**Hand-over note: visit to the accident insurer's fitting clinics**

They treat workers who have lost all four fingers of the right hand through the palm but kept thumb and wrist. They want a powered four-finger partial hand prosthesis. The clinics own the fingers and lend them on to the next wearer, so they see years of rough handling. About 200 a year, sold as a premium product.

**The wearer (first cast).** Wrist 65 × 52 mm; hand about 100 mm wide at the thumb root; the stump ends 110 mm from the wrist crease. The other hand's knuckles lie 135, 138, 130 and 119 mm from that crease, index to little, 18 to 22 mm apart, and ours must match. Forearms run from 170 to 210 mm round.

**What it must do**
- Hold 5 kg on any finger where a handle lies, 20 kg on all four, and 5 kg on the index fingertip, also with a flat battery.
- Close fully within 1 s, and lift 200 g at any fingertip while moving.
- Survive knocks on the backs of the fingers.
- Obey the muscles left in the stump, with a stop that the other hand can reach.
- Run 8 hours on a charge.

**Limits**
- 550 g for everything worn.
- No finger over 100 mm from knuckle to tip.
- The wrist still bends 35° back and 50° forward.
- Nothing on the forearm stands over 25 mm off the skin; it goes under a sleeve.
- Whatever sits on the forearm meets IP40. Work is indoors, with sweat.
- The wearer puts it on alone.
- A clinic changes a finger with a hand tool, leaving the socket alone.

**Our side.** We are a small maker of precision prosthetic parts. At this number we can't pay for hardened moulding tools, and two fitters do all the assembly by hand.

---

## What the fingers hold, and what they move

Holding and moving are far apart. A handle lies about 13 mm short of the middle joint, so 5 kg there puts 49 N × 36 mm = 1.8 N m on a long finger's knuckle.

The index fingertip is worse. The tip curls together with the knuckle at 1.09 to 1, so its share comes back to the drive: 49 N × (81 + 1.09 × 32) mm = 5.7 N m.

Lifting 200 g takes most on the ring finger, which has the longest tip: 2 N × (80 + 1.09 × 37) mm = 0.24 N m. Springs and cover bring that to about 0.29 N m.

No motor that fits a finger holds 5.7 N m, so the drive must lock by itself.

## Where things can go

| Choice | Taken | Alternative | Why it loses |
|---|---|---|---|
| Motors | Lengthwise in each first link | In the palm | From the socket's end to the index base there are about 12 mm. A 37 mm gearmotor puts the knuckles some 25 mm out of line with the other hand. |
| Knuckle drive | Worm walking round a fixed wheel sector | Screw and nut on a 9.5 mm crank | 13 mm of travel, about 12 for nut and thrust bearing and 37 for the gearmotor make a first link of 62 mm, against 49 with the worm. With a 38.5 mm tip that uses up the 100 mm. The crank also loses 30% of its arm at each end. |
| Tip | Drawn in by a cord | Rigid coupling bar | A knock on the back of the tip goes through the bar into the drive. A cord goes slack. |
| Batteries | Either side of the controller, tilted round the arm by 48° on a 210 mm forearm and up to 60° on a 170 mm one | Stacked on the controller | Two 37 mm wide batteries on a 42 mm case would lie one on the other: 13.7 + 2 × 9 = 31.7 mm, over the sleeve limit. |

First links are 49 mm for index and middle, 43 mm for ring and little. The housing is 12.6 mm wide and the knuckle base 17 mm, which fits the 18 mm spacing.

## The locking knuckle

A 10 mm motor drives a 26:1 planetary gearhead, then a single-start worm of module 0.5 on a sector cut as part of a 38-tooth wheel. The ratio is 26 × 38 = 988.

- **Speed:** 19,000 rpm / 988 = 115°/s, so 90° takes 0.78 s.
- **Torque, long motor:** 3.6 mN m × 988 × 0.81 × 0.30 = 0.86 N m at the current limit.
- **Torque, short motor:** 0.70 N m at the limit and 0.22 N m without end. Lifting 200 g at the ring fingertip exceeds the second figure, so it is for short moves only.
- **Lock:** the lead angle is atan(0.5 / 6) = 4.8°. With friction of 0.1 on 25° flanks the friction angle is 6.3°, so the load can't turn the worm.

The tooth decides the wheel's material. 5.7 N m at 9.5 mm is 600 N. With all of it on the tip of one tooth, root stress is 600 × 1.1 / (4 × 1.15² / 6) = 750 MPa. Phosphor bronze yields near 300. Beryllium copper C17200, bought aged to TH04, yields at 1070 and runs well on a hardened stainless worm. It must be cut wet because of the beryllium.

Gripping thrust goes through a flanged bronze bush into the housing. Opening thrust goes into a screwed cap, which also sets the end play. A 2 × 6 mm ball bearing only centres the worm's far end.

There is no position sensor. The controller reads a stall from the motor current and cuts that motor after 0.2 s.

## A tip that curls but gives way

A 0.8 mm cord runs from the fixed sector, over two guide pins, to a bronze lever on the 3 mm joint pin. The index fingertip load puts about 500 N in it, by estimate; its two legs break at 800 N each. The pull goes through metal into the joint pin, and the lever's tail pushes the nylon tip. A screw in that tail takes up cord length. Two tension springs straighten the tip.

A silicone cover closes the joint. Its wall there is 0.55 mm and pleated, so that the springs still win: 20 N mm against about 10 on the straight tip.

## A wide hand through a narrow cuff

The socket is soft silicone, 2.5 mm thick. A 70 mm zip opens its wrist, and the flap is moulded open, so the socket gapes by itself for one-handed use. Three steel anchors in its wall screw it to a stiff outer shell, which carries the finger plate.

Two electrodes on the back of the hand read the muscles through 9 mm titanium domes, with a fifth dome as reference.

## Wires over a bending wrist

Twelve wires cross the wrist inside a bellows, 34.5 mm off the joint's axis. Its folds shut by 26 mm and draw out by 36 mm, which is at least 42° back and 59° forward. A loop of cable in the band's case pays out as much.

Each motor's leads cross the knuckle beside its pin to a plug on the sector's foot. Two 3.7 V, 800 mAh batteries in series give 7.4 V. The motor bridges limit the total to 3.6 A, under 5 A fuses.

## Pieces at 200 sets a year

| Pieces | Material | Process, and what it asks |
|---|---|---|
| Wheel sector | Beryllium copper | Milled, then hobbed radially by a hob of the worm's size, so the teeth wrap the worm |
| Worm | Stainless 420 | Turned, hardened, journals ground |
| Thrust bush, bearing cap | Phosphor bronze | Turned |
| Tendon lever | Phosphor bronze | Milled, both pin holes in one set-up |
| Housings, finger plate | Aluminium 7075-T6 | Milled; inner corners get a cutter's radius |
| Knuckle bases | Stainless 17-4PH | Milled with the same radii and tapped, then aged to H1025, which shrinks them by about 0.01 mm |
| Shell, fairings, tips, collar, duct, band, cradles, battery cases | PA12 | Powder printed without tools; 0.2 mm clearance per face |
| Socket, finger covers, bellows | Silicone | Pressed between two halves round a core, which the rubber stretches off |
| Socket anchors; electrode domes | Stainless 303; titanium grade 2 | Turned |
| Boards | FR4 | Reflowed, varnished against sweat |
| Return springs | Spring steel | Coiled, with a hook at each end |
| Strap; its end clip | Webbing; stainless 304 | Laser-cut, then folded |

Gearmotors, bearings, pins, cells, zip, plugs and screws are bought.

## Building it, and swapping a finger

1. Build each finger on the bench: bush, worm, bearing, cap, gearmotor, sector, then cord, tip and cover.
2. Bond and screw the plate, with its bases and fairings, into the shell.
3. Push each finger's foot into its base, which mates the plug, and drive one M2 screw from the palm.
4. Fold the socket into the shell. Its anchors spring out into their seats.
5. Plug in the leads with the bellows collar drawn out, then screw it home. Close the band, then add strap and batteries.

A clinic changes a finger by that one screw. The cover pulls off by hand for setting the cord.

## Check against the brief

| Target | Verdict |
|---|---|
| 5 kg on a finger, 20 kg in all, at the handle | Finger strength met: 1.8 N m gives 230 MPa at the tooth, of 1,070. At the base's foot pocket the estimate below shrinks with the arm to 500 × 39 / 84 = 230 MPa, of 1,000. Shell and socket to be tested at 20 kg. |
| 5 kg on the index fingertip | To be tested. The tooth holds. At the top of the base's foot pocket I estimate a stress near 500 MPa, where aluminium 7075-T6 yields. All four bases are therefore 17-4PH stainless aged to H1025, which yields at 1,000 MPa, for some 30 g more. |
| Holds with a flat battery | To be tested. The 4.8° lead locks as long as friction stays above 0.075, which worn-in, greased flanks must show. |
| Full close in 1 s | Met, 0.78 s unloaded |
| 200 g at a moving fingertip | Met for short moves, 0.70 against 0.29 N m |
| Knocks on the backs of the fingers | To be tested |
| Muscle control | To be tested on wearers |
| Stop | Within reach, one button on the band. Through the processor alone it would fail when that hangs, and the fingers would drive on. So the button also clears a latch on the controller board, which puts both motor bridges to sleep. Only a fresh pulse from the processor sets the latch again, and a halted one sends none. To be tested with the processor halted, and through a sleeve. |
| 8 hours | To be tested. 800 mAh less 8 h × 30 mA leaves 560 mAh, about 1,700 four-finger strokes at 1.5 A. |
| 550 g | Met by estimate, 490 g |
| Finger up to 100 mm | Met, 88 mm |
| Knuckle positions and spacing | Met: 135.3, 138, 130 and 119.4 mm from the crease, 21.6, 18.0 and 18.1 mm apart |
| Wrist 35° back, 50° forward | Bellows and cable allow 42° and 59°. The soft cuff round the wrist is to be tested. |
| 25 mm off the forearm | Not shown: the sum leaves 0.1 mm on a round 210 mm forearm, less than a printed part scatters. Every band needs 2° more tilt, which would give 23.8 mm at 210 mm round and 23.2 mm at 170 mm. Round forearms curve away under the flat cradles. A cradle itself is 19.5 mm over strap lugs and catch, but at 48° its outer edge lies 57 mm from the middle of a round 170 mm forearm: 57 − 27 = 30 mm. So band base and cover are printed, and the strap cut, to each forearm, with 0.3° more tilt for every millimetre under 210. At 210 mm round, 48° gives 58.3 − 33.4 = 24.9 mm; at 170 mm, 60° gives 51.3 − 27.1 = 24.2 mm. |
| Forearm 170 to 210 mm | Met at 210 mm, where the strap closes on 165 to 215 mm. Thinner forearms get a band made to each, open until the battery leads fit at 170 mm. |
| IP40 on the forearm | To be tested, and sweat separately, since IP40 covers no liquid |
| Put on alone | To be tested |
| Finger changed with a hand tool | Met, one screw |
| Premium cost | Not costed |
| First cast's wrist, hand and stump | Met inside the socket: 65 × 52 mm, about 100 mm wide at the thumb root, 112.5 − 2.5 = 110 mm long |
| Years of rough handling | Not shown. Gear wear, tooth fatigue and cord creep need an endurance run before release. |
| No hardened moulding tools, two fitters | Tools met: only silicone is moulded, and it presses in unhardened ones. The fitters' hours are to be timed on the first set. |

**Weak spot still open.** The knuckles are open round their sectors, so grit reaches the grease. They need a wiper, or a proven cleaning interval.

**Weak spots I accept.** Bending the wrist back past 42° pushes the band up the arm. The ring fingertip has more leverage than the index and isn't rated for 5 kg.

## What the model shows, and what holds up release

The band is drawn for a 210 mm forearm; one number, the girth, sets the tilt and strap of the others. The boards are drawn bare, without the stop's latch.

The tests of the stop and of 5 kg on the index fingertip, the endurance run, the knuckles' wiper or cleaning interval, and the band's 2° more tilt hold up release to any wearer. A steeper tilt leaves the battery leads less room under the band's cover, so the first 170 mm band must show that they fit.

design.py (build123d, millimetres) builds the pieces and their assembly, and ends with product, the parts list, where each made piece names the folder of its shop programs. Its other words: bodies: what moves as one, the first standing still; joins: how the copies of a body hold; joints: a tree, each at 0 in the pose drawn; couples: gears, screws, belts and cables; springs: their two ends; cables: drawn only; order: each copy with the way it comes from, and how far; show: about six seconds of the product at work; stands: false if it is held, hung or bolted down; mounted: what a wall, door or bench holds; yearly: how many are made in a year; spec: the ratings, loads, sizes and flows of such a product; drives: what moves each axis; tools: tool points with their payload; harnesses: wires and cables with their ends, holds and runs, cut to length; tolerances: datums, sizes and fits that matter, by piece. Part 1 of 3:

FILE: design.py
"""Powered four-finger partial hand prosthesis, right hand, with its forearm band."""

import math
from bisect import bisect
from functools import cache

from build123d import *


# ---------------------------------------------------------------- layout
# z runs from the forearm to the fingers, x toward the thumb, y out of the back of the hand.
CUFF_HEIGHT = 74  # the hand's own zero, at the cuff of the socket
WRIST_TWIST = -20  # wrist and band against the row of knuckles

# Knuckle centre, splay toward the thumb, bend as drawn, housing size, fingertip size.
FINGERS = {
    "index": ((18, 6, 135.3), 3, 48, "Long", "Short"),
    "middle": ((-3.6, 9, 138), 0, 29, "Long", "Short"),
    "ring": ((-21.6, 10, 130), -1.5, 33, "Short", "Long"),
    "little": ((-39.7, 10, 119.4), -3.5, 29, "Short", "Short"),
}
LINK = {"Long": 49, "Short": 43}  # knuckle to middle joint
MOTOR_LENGTH = {"Long": 24, "Short": 18}
TIP_EXTRA = {"Long": 5, "Short": 0}
TRAVEL, COUPLING, REST_BEND = 90, 1.09, 4

M2_HOLE, M2_SINK = 2.2, 4.5  # for ISO 10642 M2
LEAD_IN, PRINT_PLAY, STRETCH = 0.3, 0.2, 0.25  # a sintered face's clearance; how much silicone is smaller than what it grips

# ---------------------------------------------------------------- worm drive, about the knuckle axis
MODULE, TEETH, PRESSURE, BACKLASH = 0.5, 38, 25, 0.03
WHEEL_R = MODULE * TEETH / 2
WHEEL_TIP, WHEEL_ROOT = WHEEL_R + MODULE, WHEEL_R - 1.25 * MODULE
RIM, BLADE, BLADE_FRONT, BLADE_UNDER, BLADE_END, BLADE_CORNER = 4, 2.2, -4.2, -2.2, 109, (1.8, 7.4)  # wide at the teeth, thin toward the palm
HUB, FOOT, FOOT_UNDER, FOOT_HOLE = 5.7, 2.8, -8.8, 2.1
FOOT_PLAY = 0.15  # across the foot's pocket; the finger screw clamps the foot to its back wall
WORM_R, WORM_HALF, WORM_GROOVE = 3, 3.5, 0.22
WORM_TIP, WORM_ROOT = WORM_R + MODULE, WORM_R - 1.25 * MODULE
LEAD = math.pi * MODULE
LEAD_ANGLE = math.degrees(math.atan(MODULE / (2 * WORM_R)))
DRIVE_Y = WHEEL_R + WORM_R
THROAT_R, THROAT_WIDTH = DRIVE_Y - WHEEL_ROOT, 2.8  # beside the throat the teeth run out straight, and let the grease in
JOURNAL_D, JOURNAL_END, WORM_END, WORM_COLLAR_D, RUNNING_PLAY = 3.5, 7.5, -6.6, 3, 0.04
SHAFT_D, SHAFT_FLAT, SHAFT_END, SHAFT_PLAY, SHAFT_PILOT, SHAFT_PILOT_END, SHAFT_MOUTH = 2, 0.8, 4.7, 0.02, 1.6, 3, 2.5
BEARING_BORE, BEARING_D, BEARING_WIDTH, BEARING_TOP, BEARING_SEAT, BEARING_JOURNAL = 2, 6, 2.5, -3.9, 6.02, 2.005  # MR62ZZ on a k5 journal
CAP_THREAD, CAP_PITCH, CAP_THREAD_END, CAP_NOSE_D, CAP_NOSE_END, CAP_HOLE_D, CAP_HOLE_PITCH = 8, 0.5, -5.6, 7.2, -4.8, 1.1, 4.6
BUSH_D, BUSH_FLANGE_D, BUSH_FLANGE, BUSH_PRESS = 5, 6, 0.95, 0.02  # a light press, 5 H6/p6
MOTOR_D, GEARHEAD, GEARHEAD_RATIO, MOTOR_SEAT, MOTOR_BORE = 10, 13.4, 26, 8, 10.05
TERMINAL_Y, TERMINAL_PITCH = 15.5, 1.6

# ---------------------------------------------------------------- motor housing
TUBE_WIDTH, TUBE_PALM, TUBE_BACK, TUBE_START, TUBE_PALM_R, TUBE_BACK_R = 12.6, 4.5, 18.8, 6, 4, 6
LUGS, LUG_GAP, LUG_R, LUG_TOE, LUG_TOP = 10.5, HUB + 0.1, 2.95, (-3.1, 3.7), 9
TAIL_FRONT, TAIL_END, SLOT_FLOOR, SLOT_END, HOUSING_CORNER = 7.6, -7.5, 9.4, 11, 1.6
CHAMBER_D, CHAMBER_END, CAP_THREAD_DEPTH = 7.5, 4.5, 3
SLOT_STEPS = [(SLOT_FLOOR, SLOT_END), (10.2, 3.5)]  # deeper along the worm, so that chamber and thread are left no feather edge
CHANNEL_D, CHANNEL_X, CHANNEL_Y = 4.2, 2.5, 7.4  # ways for tendon and leads
WINDOW_Y, WINDOW_Z, WINDOW_WIDTH, WINDOW_LENGTH, WINDOW_FLOOR = 7.2, 8.5, 2.4, 9, 3.7
KNUCKLE_PIN, SPRING_PIN, PIN_PLAY, PIN_PRESS, PIN_BOND = 2.5, 1, 0.05, 0.02, 0.03
GUIDE_PIN, GUIDE_Y, GUIDE_FIRST, GUIDE_LAST = 1.5, 5.8, 12.5, 14  # from the knuckle and from the middle joint; they keep the tendon off the channels' lips
JOINT_PIN, TENDON_PIN_D, CROSS_PIN_LENGTH = 3, 2, 12
JOINT_Y, TUBE_SHORT, CROOK, EAR_GAP, EAR_R, EAR_LOBE = 10.5, 4.2, 9, 10.2, 2.9, 1.3

# ---------------------------------------------------------------- tip link, tendon and spring, about the middle joint
SPRING_ROOT, SPRING_END, SPRING_X = (3, 5.3), (-2.4, 25.2), 3.3
SPRING_D, SPRING_WIRE, SPRING_COILS, SPRING_FREE, SPRING_FITTED = 3.2, 0.4, 33, 17.2, 22.5
SPRING_TENSION = 0.8  # N, wound in: a pair of springs gives 20 N mm on the straight tip and 38 on the closed one
TENDON_D, TENDON_X = 0.8, 2.4  # each of its two legs breaks at 800 N
TENDON_ANCHOR, TENDON_HOLE, TENDON_FLARE = (4.4, 5.3), 1.3, 1  # in the wheel
TENDON_ARM, TENDON_ANGLE = 6.5, 24
TENDON_PIN = (-TENDON_ARM * math.sin(math.radians(TENDON_ANGLE)), TENDON_ARM * math.cos(math.radians(TENDON_ANGLE)))
LEVER_WIDTH, LEVER_HUB_R, LEVER_EYE_R, LEVER_TAIL, LEVER_WAIST, LEVER_CORNER = 3, 2.6, 1.8, (-1.3, 1.1, 14.5), 9.8, 1.6  # tail: palm, back, end
SETTER_Z, SETTER_HEAD, SETTER_LENGTH, SETTER_FLOOR, SETTER_KEY = 12.5, (3.8, 2), 6, -4.4, (3, 1.9)  # the tendon screw, and the slot for its key
CHEEKS, CHEEK_GAP, CHEEK_R, CHEEK_PALM = 16, 13, 3.3, -4.8
TIP_PINS = [(JOINT_PIN + PRINT_PLAY, (0, 0)), (SPRING_PIN + PRINT_PLAY, SPRING_END)]
TIP_LINK_ROWS = [(5, 16, -6.2, 6.7, 3), (7, 16, -6.2, 6.4, 3), (20.5, 12.8, -6.8, 4, 4.6)]  # z, width, palm, back, corner radius
STRAIGHT_STOP, ROOF_START, LINK_MOUTH = 6.4, 9, [(0, 8.4), (-3, 8.4), (-8, 10.5)]
POCKET_WIDTH, POCKET_ROWS = 10.2, [(5, -2, 6.5), (24.6, -4.2, -0.1)]  # z, palm, back; roof and sides clear the springs at every bend
POCKET_END, POCKET_FLOOR = (7.8, -0.3, 3.2), 0.85  # width, palm, back
INSERT_START, INSERT_WIDTH, INSERT_HEAD = 17.5, 2.8, 5.6
SPIGOT = (4, 3.5, 3)
# Width, palm point (y, z), back point (y, z), corner radius.
TIP_NOSE_ROWS = [(12.8, -7, 22.5, 3.9, 24, 4.8), (11, -8.3, 25.7, 0.3, 28.4, 4)]
FINGERTIP_ROWS = [(8.8, -10.7, 29.8, -3, 34.6, 3.8), (6.4, -11.3, 32, -6.6, 36.6, 2.9)]

# ---------------------------------------------------------------- finger cover
COVER_START = 23  # from the knuckle
# Half width, palm point (y, z), back point (y, z), fullness.
COVER_ROWS = [
    (7.6, -7.3, -16, 9.6, -16, 2.6), (7.9, -7.5, -13, 9.7, -13, 2.6), (8.3, -7.8, -10, 9.8, -10, 2.7), (9.1, -8.7, -6, 9.7, -6, 2.8),
    (9.5, -10.2, 0, 9.7, 0, 2.9), (9.4, -9.1, 5.5, 8.8, 5.5, 2.9), (8.8, -8, 10, 7.8, 10, 2.9), (7.9, -7.9, 15, 6.7, 15, 2.8),
    (7.3, -8, 18.5, 5.8, 19, 2.7), (7.5, -8.3, 21, 5.8, 23, 2.5), (7.2, -8.8, 23, 4.6, 26.5, 2.4), (6.4, -9.6, 25, 1.8, 29, 2.4),
    (6.2, -11, 27.5, -0.2, 33, 2.4), (5.9, -12.4, 29.5, -2.3, 36.5, 2.3), (5.3, -13.2, 30.8, -5.2, 38.3, 2.1), (4.3, -13, 32.2, -7.3, 38.5, 2),
]
COVER_HEM = (7.5, -7.2, 9.5, 2.6)
COVER_BEND = {-6: 0.1, 0: 0.5, 5.5: 0.88}  # share of the joint's bend at these rows
COVER_FREE, COVER_WALL = (-10, 16), 0.55  # between these heights the wall is thin and stands off the links
CREASES, CREASE_WIDTH = {-7.5: 1.3, 0: 2.2, 7.5: 1.9}, 0.8  # height: depth
PALM_PAD, PALM_PAD_AT, PALM_PAD_R, COVER_SEAM = (11, 4.5), (-8.7, -13), 10, 0.12

# ---------------------------------------------------------------- knuckle base and fairing
BASE_WIDTH, BASE_FRONT, BASE_UNDER, BASE_TOP, BASE_STEP = 17, -4.8, -10.6, -3.2, (0.8, 1.1)
BASE_WALL_END, BASE_BLOCK_END, BASE_SHOULDER, BASE_REAR = -2.5, 6.5, 8.8, 18.6
BASE_LEDGE, BASE_FLOOR, BASE_NARROW, BACK_CENTRE = -6.5, -7.7, 14.2, 12.3
FINGER_SCREW_Z, FINGER_SCREW_HEAD, BASE_CORNER, TAP_RUN_OUT = -6.7, 3.9, 1.1, (2.8, 3, 0.4)
BASE_SCREW, LEAD_HOLE, LEAD_HOLE_D, LEAD_NOTCH_X = (4.2, 9.7), (6.1, 0.15), 2.1, 4.9
PLUG_FLANGE, PLUG_POINT, CORNER_HOLE, CORNER_INSET = 4.2, 0.12, 1, 0.15
PLUG_SIZE, PLUG_PITCH, PLUG_PIN, PLUG_HEIGHT, RECEPTACLE_FLOOR, RECEPTACLE_TOP = (1.8, 3), 1.27, 0.4, 2.5, -9.4, -6
PLUG_ARM, PLUG_ARM_Z, PLUG_ARM_END, ARM_SLOT, ARM_SLOT_FLOOR = (4.7, 1.6), -4.1, LEAD_HOLE[0] + PLUG_SIZE[0] / 2, 5, -5.1
BASE_NOTCH = (2.4, 1.6, 1.8)
FAIRING_WALL, FAIRING_TOP, FAIRING_FRONT, FAIRING_CORNER, FAIRING_RIM = 1.2, 10, -1.9, 4.5, 0.7
FAIRING_BULGE = [(BASE_UNDER + 0.1, 0), (0, 0.8), (FAIRING_TOP, 0)]
FAIRING_SCREW, FAIRING_SEAT, FAIRING_THREAD, FAIRING_PILOT = (1.8, -9.1), 19.6, 3.8, 5

# ---------------------------------------------------------------- mounting plate
PLATE_WIDTH, PLATE_LEFT, PLATE_FRONT, PLATE_BACK, PLATE_THICK, DECK = 73, -47.5, 7.5, 24, 3.5, 3
PLATE_CORNER, PLATE_THREAD, PLATE_PILOT = 2.1, 4.4, 5.6
DECK_SCREW_Y, DECK_SCREWS = 11.5, ("index", "middle", "ring")

# ---------------------------------------------------------------- socket and shell
# z, little finger's side, thumb side, palm, back, widest line, fullness of palm and of back, twist, hollow of the palm, hump over the collar.
SOCKET_ROWS = [  # on the limb, with the zip shut
    (-14, -31, 37, -29, 28, -0.5, 2.2, 2.2, -20, 0, 0),
    (5, -32, 38, -29, 28, -0.5, 2.2, 2.2, -20, 0, 0),
    (21, -31, 39, -28, 26.5, -1, 2.2, 2.2, -20, 0, 0),
    (31, -30.5, 41, -28, 26, -1, 2.2, 2.2, -20, 0, 0),
    (42, -34.5, 47, -28, 25, -1.5, 2.2, 2.2, -20, 0, 0),
    (53, -38.5, 54.5, -27, 24, -1.5, 2.2, 2.2, -20, 0, 0),
    (66, -41.5, 63, -24, 24, 0, 2.2, 2.2, -20, 0, 0),
    (78, -43, 65, -19.5, 23.5, 2, 2.2, 2.2, -19.5, 1.5, 0),
    (90, -42, 58, -13, 22.5, 4.5, 2.2, 2.2, -18.5, 3, 0),
    (97, -35, 52, -8.5, 21.5, 6.5, 2.2, 2.2, -18.5, 3.5, 0),
    (103, -22, 46.5, -3, 20.5, 8.5, 2.2, 2.2, -19, 2.5, 0),
    (108, -6, 41, 1.5, 19, 10, 2.2, 2.2, -19.5, 1, 0),
    (111, 6.5, 36.5, 5, 17, 11, 2.2, 2.2, -20, 0, 0),
    (112.5, 15, 30.5, 8, 14, 11, 2.2, 2.2, -20, 0, 0),
]
SHELL_ROWS = [
    (26, -31, 45, -30.5, 28.5, -1, 2.2, 2.2, -20, 0, 6),
    (31, -33.5, 46.5, -30.5, 28.5, -1, 2.2, 2.2, -20, 0, 7),
    (42, -39.5, 51, -31, 30, -1.5, 2.2, 2.4, -20, 0, 10),
    (53, -43, 57.5, -30, 32, -1.5, 2.2, 2.6, -20, 0, 8.2),
    (66, -46, 64, -27, 33, 0, 2.1, 2.6, -20, 0, 5.2),
    (78, -48, 64, -22.5, 32.5, 2, 2.1, 2.6, -19.5, 1.5, 3),
    (90, -50, 57, -17, 31.5, 5, 2.5, 2.5, -18, 4.5, 1),
    (100, -52, 48, -12, 30, 9, 3.9, 2.7, -15, 6.5, 0),
    (108, -53, 40, -8.5, 29, 13, 5.1, 3.4, -11.5, 7.5, 0),
    (116, -52.5, 33, -4, 29.5, 15, 5.5, 4.4, -8, 6, 0),
    (124, -52.5, 28, -0.5, 30.5, 15, 6.2, 5, -5, 3, 0),
    (135, -52, 24, 4, 31, 15, 7, 4, -2, 1, 0),
]
SOCKET_LEVELS = [-14, -10, -3, 5, 13, 21, 29, 37, 45, 53, 60, 67, 74, 81, 87, 92, 96, 100, 103, 106, 108.5]
SHELL_LEVELS = [26, 29, 34, 41, 48, 55, 62, 69, 76, 83, 90, 97, 103, 109, 115, 121, 127, 133, 135]
RING = range(0, 360, 9)
SOCKET_WALL, SHELL_WALL, SHELL_START = 2.5, 2, 31
CUFF_SLOPE, CUFF_RISE = 12, 1.5
THUMB_AT, THUMB_R, THUMB_TWIST = (112.5, 131.5), 85, -49  # the round cut that frees the thumb
SHELL_WINDOW_TWIST = -60
SHELL_WINDOW = [(10, 30), (21, 33), (27.5, 39), (30.5, 51), (27, 70), (22, 84), (17.5, 99), (17, 108), (20, 113.5), (28, 115.5), (45, 116)]
HUMP_X, HUMP_FLAT, HUMP_FOOT = 7, 14, 32
SCALLOP, SCALLOP_FLARE, SCALLOP_R = 39, 68, 4  # the shell is cut back round the bellows, so that the wrist can bend back
GUARD_FRONT, GUARD_TOP = -2, 13
# Where the shell is filled down to the socket, in the band's x, y and z; the leads pass between the fillers
FILLERS = [*((x0, x1, 102, 114, -12, 6) for x0, x1 in ((-30, -14), (-5, 8), (17, 30))), (35, 62, 43, 100, -35, -20)]
ANCHORS = [(48.5, 255), (45, 130), (47, 48)]  # height, angle from the thumb side toward the back
ANCHOR_D, ANCHOR_DISC, ANCHOR_SHOULDER_D, ANCHOR_SHOULDER, ANCHOR_BARREL, ANCHOR_HOLES = 18, 0.8, 10, 3.2, 5.4, (6.8, 2.5, 8)
ANCHOR_RIM, ANCHOR_BED = 2, 1.2  # silicone round and under a disc
ANCHOR_LENGTH = ANCHOR_SHOULDER + SHELL_WALL - 0.1
SCREW_SINK = 0.2
ELECTRODES, REFERENCE = [(77, 64), (75, 130)], (84, 84)
DOME_D, DOME_HEIGHT, DOME_STEM, DOME_PITCH, PAD_OUT, PAD_IN = 9, 2.5, 4.5, 18, 0.4, -3.2
DOME_LAND, DOME_THREAD, DOME_PILOT, DOME_SQUEEZE = 0.5, 3.4, 4.2, 0.5
ELECTRODE_BOARD, TRIMMER_AT, TRIMMER_HOLE, TAG_LENGTH, TAG_THICK = (25, 17, 0.8), (9.2, -5), 3, 5, 0.4
# Height, angle of the zip's palm edge, and the degrees by which the flap on the thumb side has uncurled from the limb.
ZIP_ROWS = [(-16, 259, 54), (5, 273, 40), (21, 281, 29), (37, 291, 18), (45, 296, 10), (56, 302, 0), (63, 305, 0)]
ZIP_CHAIN, FLAP_ROOT = 7, 395  # the degrees of girth that the shut chain fills, 4 mm; the angle at which the flap leaves the limb
ZIP_TOP, ZIP_LENGTH, ZIP_PITCH, ZIP_TAPE, ZIP_BED, ZIP_FREE = 58, 70, 2, 0.7, 4, 1.5  # of the tape, so much lies in the silicone and so much stands free
ZIP_TOOTH, ZIP_STOP, ZIP_FIRST = (0.9, 1.6, 2), (2.4, 2.2, 2.6), 13

# ---------------------------------------------------------------- bellows and band: x across, y toward the hand, z away from the arm
BAND_AT = (HUMP_X, 29, -10)
DUCT_BODY, DUCT_SIZE, DUCT_R, DUCT_Z, DUCT_WALL, BARB = (33, 9.6), (28, 7), 3, 5.5, 1.2, 0.8
DUCT_SEAM_Y, SEAM = 9.2, (0.4, 0.25)  # width, depth
BELLOWS_START, BELLOWS_CUFF, BELLOWS_FOLDS, BELLOWS_PITCH = 11, 3.5, 8, 4.25
# Moulded half open, the folds shut by 26 mm and draw out by 36: 42 degrees of the wrist backward, 59 forward.
BELLOWS_ROOT, BELLOWS_CREST, BELLOWS_WALL, BELLOWS_BEAD = -1, 2.8, 0.5, 1.8
COLLAR_START = BELLOWS_START + 2 * BELLOWS_CUFF + BELLOWS_FOLDS * BELLOWS_PITCH
COLLAR_END = COLLAR_START + 5
COLLAR_SIZE, COLLAR_SCREW_Y, NECK_END, NECK_TOP, NECK_ROOF, COLLAR_TONGUE = (32, 11.8), COLLAR_END + 7.5, COLLAR_END + 2, 8.9, 4, 10
CONNECTOR_BOARD, CONNECTOR_Y, CONNECTOR_SCREW = (30, 22, 0.8), NECK_END + 12, (11.8, -7.8)
CASE_WIDTH, CASE_LENGTH, CASE_R, CASE_UNDER, CASE_FLOOR, CASE_TOP, CASE_CROWN, CASE_WALL = 42, 64, 4, -1.2, 1.6, 12.5, 2, 1.5
CONTROLLER, CONTROLLER_Y, CONTROLLER_Z, CASE_SCREW = (37, 55, 1), -34, 2.8, (15.3, 24.3)
CASE_HOLE, CONTROLLER_HOLE = 2.6, 2.5  # ISO 273 coarse in the base; both take up the scatter of the sintered cover's inserts
CASE_SINK = 0.2  # a head that seats off centre still stays clear of the arm
SKIRT_TOP, SKIRT_EDGE, SKIRT_WALL = 9.2, 8, 1
CASE_LIP, LEAD_NOTCH, LEAD_NOTCH_Z = 1, 4, 5
BUTTON_AT, BUTTON_D, LAMP_AT, LIGHT_PIPE = (-11.5, -15.5), 5, (11.5, -15.5), (1.5, 4.9, 11.9)
BUTTON_TOP, BUTTON_DISH = 11.1, 8.6  # sunk 0.5 under any flat face that brushes the band
BUTTON_STOP, BUTTON_FLANGE, BUTTON_FLANGE_D, BUTTON_WASHER = 9, 8, 7, 1.5
SWITCH_BODY, SWITCH_HEIGHT, SWITCH_TRAVEL = (4.2, 2.8, 1.4), 1.9, 0.25
FOREARM = 210  # the wearer's girth under the band, 170 to 210; base, cover and strap are made to it, so that no cradle stands over 25 off the skin
CRADLE_WIDTH, CRADLE_TILT, CRADLE_HINGE, CRADLE_RIM, HOOD, HOOD_TOP = 40, 48 + 0.3 * (210 - FOREARM), (22.5, 1.2), 6, 7, 11
WING, WING_SCREWS = (12, 44, 3.2), [(6.5, -16), (6.5, -48)]
BATTERY, BATTERY_Y, BATTERY_WALL, BATTERY_END, BATTERY_FLOOR, FLOOR_REBATE = (36.6, 55, 9), -29.3, 1.1, 2.4, 0.9, 1.2
CATCH_WIDTH, CATCH_Z, CATCH_ROOT, CATCH_GRIP, LIP_GRIP, CATCH_NOTCH = 12, 7, -12, 0.8, 1.2, 1.4
CATCH_UPRIGHT, CATCH_TOP, CATCH_RAMP, CATCH_TAB, BATTERY_LEAD_IN, BATTERY_SEAM_Z = (-1.1, 0.2), 12, 25, 5.5, 1.5, 5.2
LAMP_WINDOW, LAMP_WINDOW_Y = (3.5, 0.9), 4.6
KEY_X, KEY_RIB = 13, (1.6, 1.3, 3.6)
EJECTOR, EJECTOR_Y, EJECTOR_SQUEEZED = (12, 16, 3), -39, 2.2
CELL, BATTERY_BOARD, CELL_TAB_X = (30, 46, 5.6), (33, 6.8, 0.8), 13.5
CONTACT, CONTACT_PITCH, CONTACT_Z, LEAD_BORE, LEAD_BORE_Y, LEAD_SLOT = (8, 5, 4), 4, 5.2, 3.4, -2.8, 11
STRAP_WIDTH, STRAP_THICK, STRAP_Y, STRAP_BAR, STRAP_BAR_D, STRAP_BAR_LENGTH = 25, 1.5, -28, (16, -4), 3, 40
STRAP_CENTRE, STRAP_STRAIGHT, STRAP_PATCH = -20, 18, 14
STRAP_LAP, STRAP_END = 35, 7  # the outer tail's hooks lie over so many degrees, anywhere on the loop face: 165 to 215 mm of girth with the band for 210
CLIP_THICK, CLIP_LEG, CLIP_BITE = 0.5, 5, 0.3  # the clip is crimped on, and the webbing gives by its bite

# ---------------------------------------------------------------- boards and their sockets
BOARD_CORNER, ELECTRODE_CORNER, BATTERY_BOARD_CORNER = 2, 3, 1
FINGER_SOCKET_Y, FINGER_SOCKET_PITCH, ELECTRODE_SOCKET, ELECTRODE_PAD_Y = 7.5, 6.8, (11.5, -0.4), -6.6
WRIST_SOCKET, BATTERY_PAD_X, BATTERY_PAD_PITCH, BATTERY_LEAD_Y = (-0.7, -10.5), 14, 3.3, -52.5
SADDLE_Y, SADDLE, SADDLE_SLOT = -21.5, (6.6, 3), 3.2
# A finger's lead, in the band's frame: x of its gap between the fillers, then x and z of the loop that lets the collar be drawn out; its free length.
LEAD_WAYS = {"index": (-11, 27, -3.6, 119), "middle": (-8.5, 26, -1.7, 119), "ring": (11, -24, -1, 116), "little": (13.2, -19, -2.6, 127)}
KNUCKLE_LOOP, ELECTRODE_LEAD, WRIST_LOOP, COLLAR_TRAVEL = 14, 60, 132, 33
WRIST_NETS = ["M1A", "M1B", "M2A", "M2B", "M3A", "M3B", "M4A", "M4B", "GND", "+3V3", "EMG1", "EMG2"]


# ---------------------------------------------------------------- frames
HAND = Pos(0, 0, CUFF_HEIGHT)
BACK = Rot(0, 0, WRIST_TWIST) * Plane(BAND_AT, x_dir=(-1, 0, 0), z_dir=(0, 1, 0)).location
BAND = HAND * BACK
UP, DOWN = (Align.CENTER, Align.CENTER, Align.MIN), Rot(180, 0, 0)
SIDES = (-1, 1)  # on the band: thumb side, outer side


def knuckle(finger):
    centre, splay, *_ = FINGERS[finger]
    return Pos(centre) * Rot(0, splay, 0)


def joint_bend(finger):
    return REST_BEND + COUPLING * FINGERS[finger][2]


def on_base(finger):
    return HAND * knuckle(finger)


def on_link(finger):
    return on_base(finger) * Rot(FINGERS[finger][2], 0, 0)


def on_drive(finger):
    return on_link(finger) * Pos(0, DRIVE_Y, 0)


def on_worm(finger):
    return on_drive(finger) * Rot(0, 0, TEETH * FINGERS[finger][2] - 90)


def on_joint(finger):
    return on_link(finger) * Pos(0, JOINT_Y, LINK[FINGERS[finger][3]])


def on_tip(finger):
    return on_joint(finger) * Rot(joint_bend(finger), 0, 0)


def across(length, at=(0, 0)):
    """A pin of that length, centred across the finger at (y, z)."""
    return Pos(-length / 2, *at) * Rot(0, 90, 0)


def wing(side):
    return Pos(side * CRADLE_HINGE[0], 0, CRADLE_HINGE[1]) * Rot(0, side * CRADLE_TILT, 0)


def cradle_place(side):
    return wing(side) * Pos(side * CRADLE_WIDTH / 2, 0, 0)


def battery_place(side):
    return BAND * cradle_place(side) * Pos(0, BATTERY_Y, CASE_FLOOR)


def point(place, *at):
    return tuple((place * Pos(*at)).position)


def way(place, *along):
    return tuple((place * Pos(*along)).position - place.position)


# ---------------------------------------------------------------- shapes that several pieces share
def brick(x0, x1, y0, y1, z0, z1):
    return Solid.make_box(abs(x1 - x0), y1 - y0, z1 - z0, Plane((min(x0, x1), y0, z0)))


def rod(d, start, along, length):
    return Solid.make_cylinder(d / 2, length, Plane(start, z_dir=along))


def post(d, z0, z1, x=0, y=0):
    return rod(d, (x, y, z0), (0, 0, 1), z1 - z0)


def skin(rings):
    """A smooth solid through rings of points."""
    count = len(rings[0]) // 4

    def quarter(ring, start):
        ring = ring[start:] + ring[:start]
        ways = [(8 * (ring[k + 1] - ring[k - 1]) - ring[k + 2] + ring[k - 2]) / 12 for k in (0, count)]
        return Edge.make_spline(ring[:count + 1], ways, parameters=list(range(count + 1)), scale=False)

    return Solid.make_loft([Wire([quarter(ring, k * count) for k in range(4)]) for ring in rings])


def oval(angle, fullness):
    """A point of the unit oval; fullness 2 is a circle, 6 nearly a square."""
    c, s = math.cos(math.radians(angle)), math.sin(math.radians(angle))
    size = (abs(c) ** fullness + abs(s) ** fullness) ** (-1 / fullness)
    return size * c, size * s


def row_at(rows, z):
    """The sizes at height z, on curves through the rows that never overshoot."""
    def rate(k, i):
        k = min(max(k, 0), len(rows) - 2)
        return (rows[k + 1][i] - rows[k][i]) / (rows[k + 1][0] - rows[k][0])

    def slope(k, i):
        before, after = rate(k - 1, i), rate(k, i)
        return 2 * before * after / (before + after) if before * after > 0 else 0

    z = min(max(z, rows[0][0]), rows[-1][0])
    k = min(bisect([row[0] for row in rows], z), len(rows) - 1) - 1
    step = rows[k + 1][0] - rows[k][0]
    t = (z - rows[k][0]) / step
    return [
        (1 - t) ** 2 * ((1 + 2 * t) * rows[k][i] + t * step * slope(k, i)) + t * t * ((3 - 2 * t) * rows[k + 1][i] + (t - 1) * step * slope(k + 1, i))
        for i in range(1, len(rows[0]))
    ]


def limb_ring(rows, z, angles, wall=0):
    """Points round the socket or shell at height z, that far under the surface."""
    *_, mid, palm_full, back_full, twist, hollow, hump = row_at(rows, z)
    near = [(row_at(rows, z + wall * math.sin(k / 5)), wall * math.cos(k / 5)) for k in range(-7, 8)]
    x0, y0 = (max(row[i] + reach for row, reach in near) for i in (0, 2))
    x1, y1 = (min(row[i] - reach for row, reach in near) for i in (1, 3))
    ring = []
    for angle in angles:
        back = angle % 360 < 180
        c, s = oval(angle, back_full if back else palm_full)
        x = (x0 + x1) / 2 + (x1 - x0) / 2 * c
        y = mid + s * (y1 - mid if back else mid - y0 - hollow * (1 - c * c))
        if back:
            t = min(max((HUMP_FOOT - wall / 2 - abs(x - HUMP_X)) / (HUMP_FOOT - HUMP_FLAT), 0), 1)
            y += (y1 + hump - y) * t * t * (3 - 2 * t) * min(hump / 6, 1)
        ring.append(Vector(x, y, z).rotate(Axis.Z, twist))
    return ring


def limb(rows, levels, wall=0):
    return skin([limb_ring(rows, z, RING, wall) for z in levels])


def flap(z, share, wall=0, steps=8):
    """A point of the open flap, that share of the way from its root to the zip. It keeps its length, so that it shuts round the limb without stretching."""
    palm, gape = row_at(ZIP_ROWS, z)
    angles = [FLAP_ROOT + (palm + ZIP_CHAIN - FLAP_ROOT) * share * k / steps for k in range(steps + 1)]
    middle = limb_ring(SOCKET_ROWS, z, angles, SOCKET_WALL / 2)
    spot = sum(((b - a).rotate(Axis.Z, gape * share * (k + 0.5) / steps) for k, (a, b) in enumerate(zip(middle, middle[1:]))), middle[0])
    return spot + (limb_ring(SOCKET_ROWS, z, angles[-1:], wall)[0] - middle[-1]).rotate(Axis.Z, gape * share)


def open_ring(z, wall):
    """Points round the socket with its flap open; a curve bridges the gap."""
    palm, gape = row_at(ZIP_ROWS, z)
    ring, thumb = limb_ring(SOCKET_ROWS, z, RING, wall), palm + ZIP_CHAIN + gape
    if gape:
        (before, start), end = limb_ring(SOCKET_ROWS, z, (palm - 1, palm), wall), flap(z, 1, wall)
        bridge = Edge.make_spline([start, end], [start - before, flap(z, 0.99, wall) - end])
        for k, angle in enumerate(palm + (angle - palm) % 360 for angle in RING):
            if angle < thumb:
                ring[k] = bridge @ ((angle - palm) / (thumb - palm))
            elif angle < FLAP_ROOT:
                ring[k] = flap(z, (FLAP_ROOT - angle) / (FLAP_ROOT - thumb), wall)
    return ring


def seat(rows, z, angle):
    """A frame on the surface: z points out of it, x along the arm."""
    before, here, after = limb_ring(rows, z, (angle - 2, angle, angle + 2))
    along = limb_ring(rows, z + 2, [angle])[0] - limb_ring(rows, z - 2, [angle])[0]
    return Plane(here, x_dir=along, z_dir=(after - before).cross(along)).location


def screw_seats():
    return [seat(SHELL_ROWS, *at) * Pos(0, 0, -SCREW_SINK) for at in ANCHORS] + [BACK * Pos(0, COLLAR_SCREW_Y, NECK_TOP + SHELL_WALL)]


def anchor_seats():
    return [place * Pos(0, 0, -SHELL_WALL - ANCHOR_SHOULDER) for place in screw_seats()[:-1]]


def electrode_seats():
    """Each with its leads toward the middle of the hand."""
    return [seat(SOCKET_ROWS, *at) * Rot(0, 0, 180 * k) for k, at in enumerate(ELECTRODES)]


def dome_seats():
    return [place * Pos(side * DOME_PITCH / 2, 0, 0) for place in electrode_seats() for side in (-1, 1)] + [seat(SOCKET_ROWS, *REFERENCE)]


def turned(profile):
    """A solid of revolution about z from (radius, z) corners."""
    with BuildPart() as part:
        with BuildSketch(Plane.XZ):
            Polygon(*profile, align=None)
        revolve(axis=Axis.Z)
    return part.part


# ---------------------------------------------------------------- knuckle
def knuckle_plan(width, front, centre=BACK_CENTRE):
    """Square toward the palm, round toward the back."""
    with BuildSketch() as plan:
        with BuildLine():
            Polyline((-width / 2, centre), (-width / 2, front), (width / 2, front), (width / 2, centre))
            ThreePointArc((width / 2, centre), (0, centre + width / 2), (-width / 2, centre))
        make_face()
    return plan.face()


def base_plan():
    with BuildSketch() as plan:
        add(knuckle_plan(BASE_NARROW, BASE_FRONT))
        with Locations((0, BASE_FRONT)):
            Rectangle(BASE_WIDTH, BASE_SHOULDER - BASE_FRONT, align=(Align.CENTER, Align.MIN))
        with Locations((0, BASE_REAR)):
            Rectangle(BASE_WIDTH, 5, align=(Align.CENTER, Align.MIN), mode=Mode.SUBTRACT)
    return plan.face()


def foot_pocket():
    with BuildSketch() as plan:
        with Locations((0, -PIN_PLAY / 2)):
            Rectangle(HUB + FOOT_PLAY, 2 * FOOT + PIN_PLAY)
            with GridLocations(HUB - 1.3, 2 * FOOT - 1.3, 2, 2):
                Circle(BASE_CORNER)
    return plan.face()


def ledge_plan(side):
    """The step that a fairing's flank stands on; on the thumb side it widens round the motor leads."""
    wall, far = BASE_NARROW / 2, BASE_WIDTH / 2 + 2
    inner = [(wall, FOOT), (LEAD_NOTCH_X, FOOT), (LEAD_NOTCH_X, BASE_WALL_END)] if side > 0 else [(wall, BASE_WALL_END)]
    corners = [(side * x, y) for x, y in [(far, BASE_WALL_END), (far, BASE_SHOULDER), (wall, BASE_SHOULDER), *inner]]
    with BuildSketch() as plan:
        Polygon(*corners[::side], align=None)
        fillet([plan.vertices().sort_by_distance(corner)[0] for corner in corners[3 + (side > 0):]], BASE_CORNER)
    return plan.face()


def receptacle_pocket():
    """Milled in one set-up with the foot's pocket, it locates the receptacle on all four sides."""
    with BuildSketch() as plan:
        with Locations(LEAD_HOLE):
            Rectangle(*(size + PIN_PLAY for size in PLUG_SIZE))
    return plan.face()


def receptacle_corners():
    """Drilled out, so that the square body goes in."""
    return [Pos(LEAD_HOLE) * place for place in GridLocations(*(size + PIN_PLAY - 2 * CORNER_INSET for size in PLUG_SIZE), 2, 2).local_locations]


def corner_notch():
    """Under the palm face, on the thumb side."""
    with BuildSketch() as plan:
        with Locations((BASE_WIDTH / 2, BASE_FRONT)):
            RectangleRounded(2 * BASE_NOTCH[0], 2 * BASE_NOTCH[1], BASE_CORNER)
    return plan.face()


def arm_slot():
    """From the foot's pocket to the receptacle."""
    with BuildSketch() as plan:
        with Locations((0, LEAD_HOLE[1])):
            RectangleRounded(BASE_NARROW / 2, ARM_SLOT, BASE_CORNER, align=(Align.MIN, Align.CENTER))
    return plan.face()


def tap_run_out():
    with BuildSketch() as plan:
        with Locations((0, BASE_BLOCK_END)):
            RectangleRounded(*TAP_RUN_OUT[:2], BASE_CORNER, align=(Align.CENTER, Align.MIN))
    return plan.face()


def make_knuckle_base():
    half = BASE_WIDTH / 2
    with BuildPart() as base:
        extrude(Pos(0, 0, BASE_UNDER) * base_plan(), BASE_TOP - BASE_UNDER, dir=(0, 0, 1))
        add(brick(-half, half, BASE_BLOCK_END, BASE_REAR, BASE_FLOOR, 0), mode=Mode.SUBTRACT)
        add(brick(-half, half, BASE_FRONT, BASE_FRONT + BASE_STEP[0], BASE_TOP - BASE_STEP[1], 0), mode=Mode.SUBTRACT)
        add([brick(side * BASE_NARROW / 2, side * half, BASE_FRONT, 0, BASE_TOP - BASE_STEP[1], 0) for side in SIDES], mode=Mode.SUBTRACT)
        extrude(Pos(0, 0, BASE_UNDER) * corner_notch(), BASE_NOTCH[2], dir=(0, 0, 1), mode=Mode.SUBTRACT)
        for plan, floor in ((foot_pocket(), FOOT_UNDER), (ledge_plan(-1), BASE_LEDGE), (ledge_plan(1), BASE_LEDGE), (arm_slot(), ARM_SLOT_FLOOR),
                            (receptacle_pocket(), RECEPTACLE_FLOOR), (tap_run_out(), BASE_FLOOR - TAP_RUN_OUT[2])):
            extrude(plan, -floor, dir=(0, 0, -1), mode=Mode.SUBTRACT)
        for side in (-1, 1):
            mouth = (side * FAIRING_SCREW[0], BASE_REAR, FAIRING_SCREW[1])
            add([rod(1.6, mouth, (0, -1, 0), FAIRING_THREAD), rod(1.25, mouth, (0, -1, 0), FAIRING_PILOT)], mode=Mode.SUBTRACT)
            with Locations((side * BASE_SCREW[0], BASE_SCREW[1], BASE_FLOOR)):
                CounterSinkHole(M2_HOLE / 2, M2_SINK / 2, 4, 90)
        add([place * post(CORNER_HOLE, RECEPTACLE_FLOOR, 0) for place in receptacle_corners()], mode=Mode.SUBTRACT)
        add(post(LEAD_HOLE_D, BASE_UNDER, RECEPTACLE_FLOOR + LEAD_IN, *LEAD_HOLE), mode=Mode.SUBTRACT)
        add(rod(FINGER_SCREW_HEAD, (0, 0, FINGER_SCREW_Z), (0, -1, 0), 6), mode=Mode.SUBTRACT)
        add(rod(2, (0, 0, FINGER_SCREW_Z), (0, 1, 0), BASE_BLOCK_END + 2), mode=Mode.SUBTRACT)
    return base.part


def finger_receptacle():
    with BuildPart() as receptacle:
        with Locations((0, 0, RECEPTACLE_FLOOR)):
            Box(*PLUG_SIZE, RECEPTACLE_TOP - RECEPTACLE_FLOOR, align=UP)
        add([post(PLUG_PIN - PIN_PRESS, RECEPTACLE_TOP - 2.8, RECEPTACLE_TOP, 0, side * PLUG_PITCH / 2) for side in (-1, 1)], mode=Mode.SUBTRACT)
        chamfer(receptacle.edges().filter_by(GeomType.CIRCLE).group_by(Axis.Z)[-1], LEAD_IN)
    return receptacle.part


def finger_plug():
    """It is moulded over its leads, so that they flex clear of their joints. Its flange bears under the wheel's fork, and its pointed pins find their sockets from 0.4 off."""
    r, end = PLUG_PIN / 2, RECEPTACLE_TOP - 2.3
    pin = turned([(0, end), (r - PLUG_POINT, end), (r, end + LEAD_IN), (r, RECEPTACLE_TOP), (0, RECEPTACLE_TOP)])
    with BuildPart() as plug:
        with Locations((0, 0, RECEPTACLE_TOP)):
            Box(*PLUG_SIZE, PLUG_HEIGHT, align=UP)
            Box(PLUG_SIZE[0], PLUG_FLANGE, PLUG_ARM_Z - PLUG_ARM[1] / 2 - RECEPTACLE_TOP, align=UP)
        with GridLocations(0, PLUG_PITCH, 1, 2):
            add(pin)
    return plug.part


def wheel_blank():
    """Side outline of the sector before its teeth are cut."""
    def polar(r, angle):
        return r * math.cos(math.radians(angle)), r * math.sin(math.radians(angle))

    shoulder = WHEEL_ROOT - 0.1
    with BuildSketch() as blank:
        with BuildLine():
            heel = (math.sqrt(WHEEL_TIP**2 - BLADE_UNDER**2), BLADE_UNDER)
            brow = (BLADE_FRONT, math.sqrt(shoulder**2 - BLADE_FRONT**2))
            ThreePointArc(heel, polar(WHEEL_TIP, 45), polar(WHEEL_TIP, BLADE_END))
            Polyline(polar(WHEEL_TIP, BLADE_END), polar(shoulder, BLADE_END), brow, (BLADE_FRONT, BLADE_UNDER), (-FOOT, BLADE_UNDER),
                     (-FOOT, FOOT_UNDER), (FOOT, FOOT_UNDER), (FOOT, BLADE_UNDER), heel)
        make_face()
        chamfer(blank.vertices().group_by(Axis.Y)[0], LEAD_IN)
        fillet([v for v in blank.vertices() if math.dist((abs(v.X), v.Y), (FOOT, BLADE_UNDER)) < 0.01], BASE_CORNER)
    return blank.face()


def throat(x):
    """How far the floor of a gap has risen, that far from the middle of the face."""
    return THROAT_R - math.sqrt(THROAT_R**2 - min(abs(x), THROAT_WIDTH / 2) ** 2)


@cache
def tooth_gap():
    """One gap on +y. Its flanks are those that the worm's thread generates, so that they wrap the worm and bear along a line."""
    rake, advance = math.tan(math.radians(PRESSURE)), LEAD / (2 * math.pi)

    def flank(x, y, side):
        r = math.hypot(min(abs(x), THROAT_WIDTH / 2), DRIVE_Y - y)
        z = side * ((LEAD / 2 + BACKLASH) / 2 + (WORM_R - r) * rake) + advance * math.atan2(x, DRIVE_Y - y)
        contact = (WHEEL_R - y) / (side * rake * (DRIVE_Y - y) / r + advance * x / r**2)
        return Vector(x, y, contact).rotate(Axis.X, math.degrees((z - contact) / WHEEL_R))

    sections = []
    for x in ((RIM / 2 + 0.1) * k / 3 for k in range(-3, 4)):
        floor, top = WHEEL_ROOT + throat(x), WHEEL_TIP + 0.03
        a, b = ([flank(x, y, side) for y in (floor, (floor + top) / 2, top)][::-side] for side in SIDES)
        sections.append(Wire([Edge.make_three_point_arc(*a), Edge.make_line(a[2], b[0]), Edge.make_three_point_arc(*b), Edge.make_line(b[2], a[0])]))
    return Solid.make_loft(sections)


def blade_relief():
    """Where the sector is thinned, in front of the hub and under the last teeth."""
    (back, top), brow, far = BLADE_CORNER, -FOOT - 0.6, 2 * BASE_FRONT
    with BuildSketch() as relief:
        Polygon((far, FOOT_UNDER / 2), (-FOOT, FOOT_UNDER / 2), (-FOOT, FOOT), (back, FOOT), (back, top), (brow, top), (brow, DRIVE_Y), (far, DRIVE_Y), align=None)
        for corner, radius in (((-FOOT, FOOT), FOOT), ((back, FOOT), HOUSING_CORNER), ((back, top), HOUSING_CORNER), ((brow, top), LEAD_IN)):
            fillet(relief.vertices().sort_by_distance(corner)[0], radius)
    return relief.face()


def wheel_hub():
    with BuildSketch() as hub:
        add(knuckle_plan(2 * FOOT, FOOT_UNDER, 0))
        chamfer(hub.vertices().group_by(Axis.Y)[0], LEAD_IN)
    return hub.face()


def plug_arm():
    """Carries the plug, so that seating the foot mates it, and only the right way round."""
    with BuildSketch() as arm:
        with Locations((LEAD_HOLE[1], PLUG_ARM_Z)):
            RectangleRounded(*PLUG_ARM, LEAD_IN)
    return arm.face()


def plug_fork():
    """The slot in the arm's end that locates the plug."""
    with BuildSketch() as fork:
        with Locations((LEAD_HOLE[1], PLUG_ARM_Z)):
            Rectangle(PLUG_SIZE[1] + PIN_PLAY, 4 * PLUG_ARM[1])
    return fork.face()


def make_wheel_sector():
    with BuildPart() as wheel:
        extrude(Plane.YZ * wheel_blank(), RIM / 2, both=True)
        add(rod(TENDON_HOLE, (-HUB, *TENDON_ANCHOR), (1, 0, 0), 2 * HUB), mode=Mode.SUBTRACT)
        fillet(wheel.edges(Select.LAST).filter_by(GeomType.CIRCLE), TENDON_FLARE)
        for side in SIDES:
            extrude(Plane.YZ.offset(side * BLADE / 2) * blade_relief(), RIM, dir=(side, 0, 0), mode=Mode.SUBTRACT)
        extrude(Plane.YZ * wheel_hub(), HUB / 2, both=True)
        extrude(Plane.YZ * plug_arm(), PLUG_ARM_END, dir=(1, 0, 0))
        extrude(Plane.YZ.offset(PLUG_ARM_END) * plug_fork(), PLUG_SIZE[0], dir=(-1, 0, 0), mode=Mode.SUBTRACT)
        add([Rot((k + 0.5) * 360 / TEETH, 0, 0) * tooth_gap() for k in range(-2, 12)], mode=Mode.SUBTRACT)
        add(rod(KNUCKLE_PIN + PIN_PLAY, (-HUB, 0, 0), (1, 0, 0), 2 * HUB), mode=Mode.SUBTRACT)
        add(rod(FOOT_HOLE, (0, -2 * FOOT, FINGER_SCREW_Z), (0, 1, 0), 4 * FOOT), mode=Mode.SUBTRACT)
    return wheel.part

def make_knuckle_fairing():
    half = BASE_WIDTH / 2
    with BuildPart() as fairing:
        loft([Pos(0, 0, z) * knuckle_plan(BASE_WIDTH, BASE_FRONT, BACK_CENTRE + bulge) for z, bulge in FAIRING_BULGE])
        loft([Pos(0, 0, z) * knuckle_plan(BASE_WIDTH - 2 * FAIRING_WALL, BASE_FRONT - 1, BACK_CENTRE + bulge) for z, bulge in FAIRING_BULGE], mode=Mode.SUBTRACT)
        with BuildSketch(Plane.YZ) as flank:
            Polygon((FAIRING_FRONT, BASE_LEDGE + 0.1), (BASE_BLOCK_END + 0.2, BASE_LEDGE + 0.1), (BASE_BLOCK_END + 0.2, BASE_FLOOR + 0.1),
                    (BASE_SHOULDER + 1.6, BASE_FLOOR + 0.1), (BASE_SHOULDER + 1.6, BASE_UNDER), (25, BASE_UNDER), (25, FAIRING_TOP - 0.1),
                    (FAIRING_FRONT, FAIRING_TOP - 0.1), align=None)
            fillet(flank.vertices().group_by(Axis.Y)[-1].sort_by(Axis.X)[0], FAIRING_CORNER)
        extrude(amount=BASE_WIDTH, both=True, mode=Mode.INTERSECT)
        fillet(fairing.edges().group_by(Axis.Z)[-1].sort_by(Axis.Y)[-1], FAIRING_RIM)
        add(brick(-3.8, 3.8, BASE_REAR, FAIRING_SEAT + 0.2, FAIRING_BULGE[0][0], BASE_LEDGE))
        add(brick(-half, half, FAIRING_SEAT, 25, BASE_UNDER, FAIRING_SCREW[1] + 1.7), mode=Mode.SUBTRACT)
        with BuildSketch(Plane.XZ.offset(-BASE_REAR)):
            with Locations([(side * FAIRING_SCREW[0], FAIRING_SCREW[1] - 1) for side in (-1, 1)]):
                SlotCenterToCenter(2, 1.8, rotation=90)
        extrude(amount=2, both=True, mode=Mode.SUBTRACT)
    return fairing.part


# ---------------------------------------------------------------- first link and drive
def finger_section(width, palm, back, palm_r, back_r, less=0):
    with BuildSketch() as section:
        with Locations((0, (palm + back) / 2)):
            Rectangle(width - 2 * less, back - palm - 2 * less)
        fillet(section.vertices().group_by(Axis.Y)[-1], back_r - less)
        fillet(section.vertices().group_by(Axis.Y)[0], palm_r - less)
    return section.face()


def tube_section(less=0):
    return finger_section(TUBE_WIDTH, TUBE_PALM, TUBE_BACK, TUBE_PALM_R, TUBE_BACK_R, less)


def lug_outline():
    """Its toe is the closing stop: it lands on the base's palm wall 1.5 degrees past the travel."""
    crown = (LUG_TOE[0] + LUG_TOP - LUG_TOE[1], LUG_TOP)
    with BuildSketch() as lug:
        with BuildLine():
            Polyline((0, -LUG_R), (TAIL_FRONT, -LUG_R), (TAIL_FRONT, TAIL_END), (DRIVE_Y, TAIL_END), (DRIVE_Y, LUG_TOP), crown)
            TangentArc(crown, LUG_TOE, tangent=(-1, 0))
            Line(LUG_TOE, (-LUG_R, 0))
            TangentArc((-LUG_R, 0), (0, -LUG_R), tangent=(0, -1))
        make_face()
        fillet(lug.vertices().sort_by_distance((TAIL_FRONT, -LUG_R))[0], HOUSING_CORNER)
    return lug.face()


def ear_outline():
    """About the middle joint: an eye for its pin and a lobe for the spring's."""
    lobe = Vector(SPRING_ROOT)
    lean = lobe.normalized().rotate(Axis.Z, math.degrees(math.acos((EAR_R - EAR_LOBE) / lobe.length)))
    back = lobe.X + EAR_LOBE
    with BuildSketch() as ear:
        with BuildLine():
            ankle, foot = (back, HOUSING_CORNER - TUBE_SHORT), (back + HOUSING_CORNER, -TUBE_SHORT)
            Polyline((-EAR_R, 0), (-EAR_R, -TUBE_SHORT), foot)
            TangentArc(ankle, foot, tangent=(0, -1))
            Line(ankle, (back, lobe.Y))
            RadiusArc((back, lobe.Y), lobe + lean * EAR_LOBE, -EAR_LOBE)
            Line(lobe + lean * EAR_LOBE, lean * EAR_R)
            RadiusArc(lean * EAR_R, (-EAR_R, 0), -EAR_R)
        make_face()
    return ear.face()


def wheel_slot(end):
    """Between the lugs, in (x, z)."""
    with BuildSketch() as slot:
        with Locations((0, end)):
            RectangleRounded(LUG_GAP, end - TAIL_END + 4, HOUSING_CORNER, align=(Align.CENTER, Align.MAX))
    return slot.face()


def lug_flank():
    """Where the tube is cut back to the lugs' width, in (y, z)."""
    with BuildSketch() as flank:
        with Locations((TUBE_PALM + TUBE_PALM_R, LUG_TOP)):
            RectangleRounded(15, 5, HOUSING_CORNER, align=Align.MAX)
    return flank.face()


def lead_window():
    with BuildSketch() as window:
        with Locations((WINDOW_Y, WINDOW_Z)):
            SlotOverall(WINDOW_LENGTH, WINDOW_WIDTH, rotation=90)
    return window.face()


def guides(length):
    return [(GUIDE_Y, GUIDE_FIRST), (GUIDE_Y, length - GUIDE_LAST)]


def housing_holes(length):
    """Diameter, y and z for the knuckle pin, the joint pin, the springs' pin and the tendon's guides."""
    return [(KNUCKLE_PIN + PIN_BOND, 0, 0), (JOINT_PIN + PIN_BOND, JOINT_Y, length), (SPRING_PIN + PIN_PLAY, JOINT_Y + SPRING_ROOT[0], length + SPRING_ROOT[1]),
            *((GUIDE_PIN + PIN_PLAY, *at) for at in guides(length))]


def housing(length):
    tube_end, top = length - TUBE_SHORT, length + 8
    with BuildPart() as link:
        extrude(Pos(0, 0, TUBE_START) * tube_section(), top - TUBE_START, dir=(0, 0, 1))
        with BuildSketch(Plane.YZ):
            with Locations((0, tube_end)):
                Rectangle(25, 20, align=Align.MIN)
            add(Pos(JOINT_Y, length) * ear_outline(), mode=Mode.SUBTRACT)
        extrude(amount=TUBE_WIDTH, both=True, mode=Mode.SUBTRACT)
        add(brick(-EAR_GAP / 2, EAR_GAP / 2, 0, 25, tube_end, top), mode=Mode.SUBTRACT)
        add(brick(-TUBE_WIDTH, TUBE_WIDTH, 0, JOINT_Y - EAR_R, length - CROOK, top), mode=Mode.SUBTRACT)  # the tendon's pin swings past the fist in here
        extrude(Plane.YZ * lug_flank(), TUBE_WIDTH, both=True, mode=Mode.SUBTRACT)
        extrude(Plane.YZ * lug_outline(), LUGS / 2, both=True)
        extrude(Pos(0, 0, TAIL_END) * knuckle_plan(LUGS, SLOT_FLOOR, DRIVE_Y), TUBE_START - TAIL_END, dir=(0, 0, 1))
        for d, z0, z1 in ((MOTOR_BORE, MOTOR_SEAT, top), (BUSH_D, 0, top), (CHAMBER_D, TAIL_END, CHAMBER_END), (CAP_THREAD, TAIL_END, TAIL_END + CAP_THREAD_DEPTH)):
            add(post(d, z0, z1, 0, DRIVE_Y), mode=Mode.SUBTRACT)
        add([post(CHANNEL_D, MOTOR_SEAT, top, side * CHANNEL_X, CHANNEL_Y) for side in (-1, 1)], mode=Mode.SUBTRACT)
        for floor, end in SLOT_STEPS:
            extrude(Plane.XZ.offset(-floor) * wheel_slot(end), 15, dir=(0, -1, 0), mode=Mode.SUBTRACT)
        extrude(Plane.YZ.offset(WINDOW_FLOOR) * lead_window(), 5, dir=(1, 0, 0), mode=Mode.SUBTRACT)
        for d, y, z in housing_holes(length):
            add(rod(d, (-TUBE_WIDTH, y, z), (1, 0, 0), 2 * TUBE_WIDTH), mode=Mode.SUBTRACT)
    return link.part


def make_long_housing():
    return housing(LINK["Long"])


def make_short_housing():
    return housing(LINK["Short"])


def shaft_section(play=0):
    """The gearhead's 2 mm shaft with its flat."""
    with BuildSketch() as section:
        Circle(SHAFT_D / 2 + play)
        with Locations((SHAFT_FLAT + play, 0)):
            Rectangle(SHAFT_D, 2 * SHAFT_D, align=(Align.MIN, Align.CENTER), mode=Mode.SUBTRACT)
    return section.face()


def worm_outline(stock=0):
    """(radius, z) from the bearing end to the gearhead end; stock is left on the journals for grinding."""
    pin, hub = BEARING_JOURNAL / 2 + stock, (JOURNAL_D - RUNNING_PLAY) / 2 + stock
    return [(pin - 0.2, WORM_END), (pin, WORM_END + 0.2), (pin, BEARING_TOP), (WORM_COLLAR_D / 2, BEARING_TOP), (WORM_COLLAR_D / 2, -WORM_HALF),
            (WORM_TIP, -WORM_HALF), (WORM_TIP, WORM_HALF), (hub, WORM_HALF), (hub, JOURNAL_END - LEAD_IN), (hub - LEAD_IN, JOURNAL_END)]


def make_worm():
    outline = worm_outline()
    flare = WORM_GROOVE / 2 + (WORM_TIP + 0.1 - WORM_ROOT) * math.tan(math.radians(PRESSURE))
    groove = Face(Wire.make_polygon([(WORM_ROOT, 0, -WORM_GROOVE / 2), (WORM_TIP + 0.1, 0, -flare), (WORM_TIP + 0.1, 0, flare), (WORM_ROOT, 0, WORM_GROOVE / 2)]))
    one_turn = Solid.sweep(groove, Wire([Edge.make_helix(LEAD, LEAD, WORM_R)]), is_frenet=True)
    with BuildPart() as worm:
        add(turned([(0, outline[0][1]), *outline, (0, JOURNAL_END)]), rotation=(0, 0, 45))
        for k in range(-3, 3):
            add(Pos(0, 0, k * LEAD) * one_turn, mode=Mode.SUBTRACT)
        extrude(Pos(0, 0, SHAFT_END - 0.2) * shaft_section(SHAFT_PLAY), 5, dir=(0, 0, 1), mode=Mode.SUBTRACT)
        add(post(SHAFT_PILOT, SHAFT_PILOT_END, JOURNAL_END), mode=Mode.SUBTRACT)
        add(turned([(0, JOURNAL_END - SHAFT_MOUTH / 2), (SHAFT_MOUTH / 2, JOURNAL_END), (0, JOURNAL_END)]), mode=Mode.SUBTRACT)
    return worm.part


def bush_outline():
    seat_r = (BUSH_D + BUSH_PRESS) / 2
    return [(BUSH_FLANGE_D / 2, CHAMBER_END - BUSH_FLANGE), (BUSH_FLANGE_D / 2, CHAMBER_END), (seat_r, CHAMBER_END), (seat_r, JOURNAL_END - 0.4), (seat_r - 0.2, JOURNAL_END)]


def make_thrust_bush():
    bore, face = JOURNAL_D / 2, CHAMBER_END - BUSH_FLANGE
    return turned([(bore, face + LEAD_IN), (bore + LEAD_IN, face), *bush_outline(), (bore, JOURNAL_END)])


def cap_outline():
    return [(CAP_THREAD / 2, TAIL_END), (CAP_THREAD / 2, CAP_THREAD_END - 0.2), (CAP_THREAD / 2 - 0.2, CAP_THREAD_END), (CAP_NOSE_D / 2, CAP_THREAD_END), (CAP_NOSE_D / 2, CAP_NOSE_END)]


def make_bearing_cap():
    """Its floor takes the opening thrust from the worm's end, while the bearing floats. A pin spanner sets and resets the 0.05 of end play, on weak threadlocker."""
    with BuildPart() as cap:
        add(turned([(0, TAIL_END), *cap_outline(), (0, CAP_NOSE_END)]))
        add(post(BEARING_SEAT, WORM_END, 0), mode=Mode.SUBTRACT)
        chamfer(cap.edges().group_by(Axis.Z)[-1].sort_by(SortBy.RADIUS)[0], LEAD_IN)
        with GridLocations(CAP_HOLE_PITCH, 0, 2, 1):
            Hole(CAP_HOLE_D / 2)
    return cap.part


def bearing_ring(bore, outside):
    with BuildPart() as ring:
        with BuildSketch(Plane.XY.offset(BEARING_TOP)):
            Circle(outside / 2)
            Circle(bore / 2, mode=Mode.SUBTRACT)
        extrude(amount=-BEARING_WIDTH)
    return ring.part


def motor_end(size):
    return MOTOR_SEAT + GEARHEAD + MOTOR_LENGTH[size]
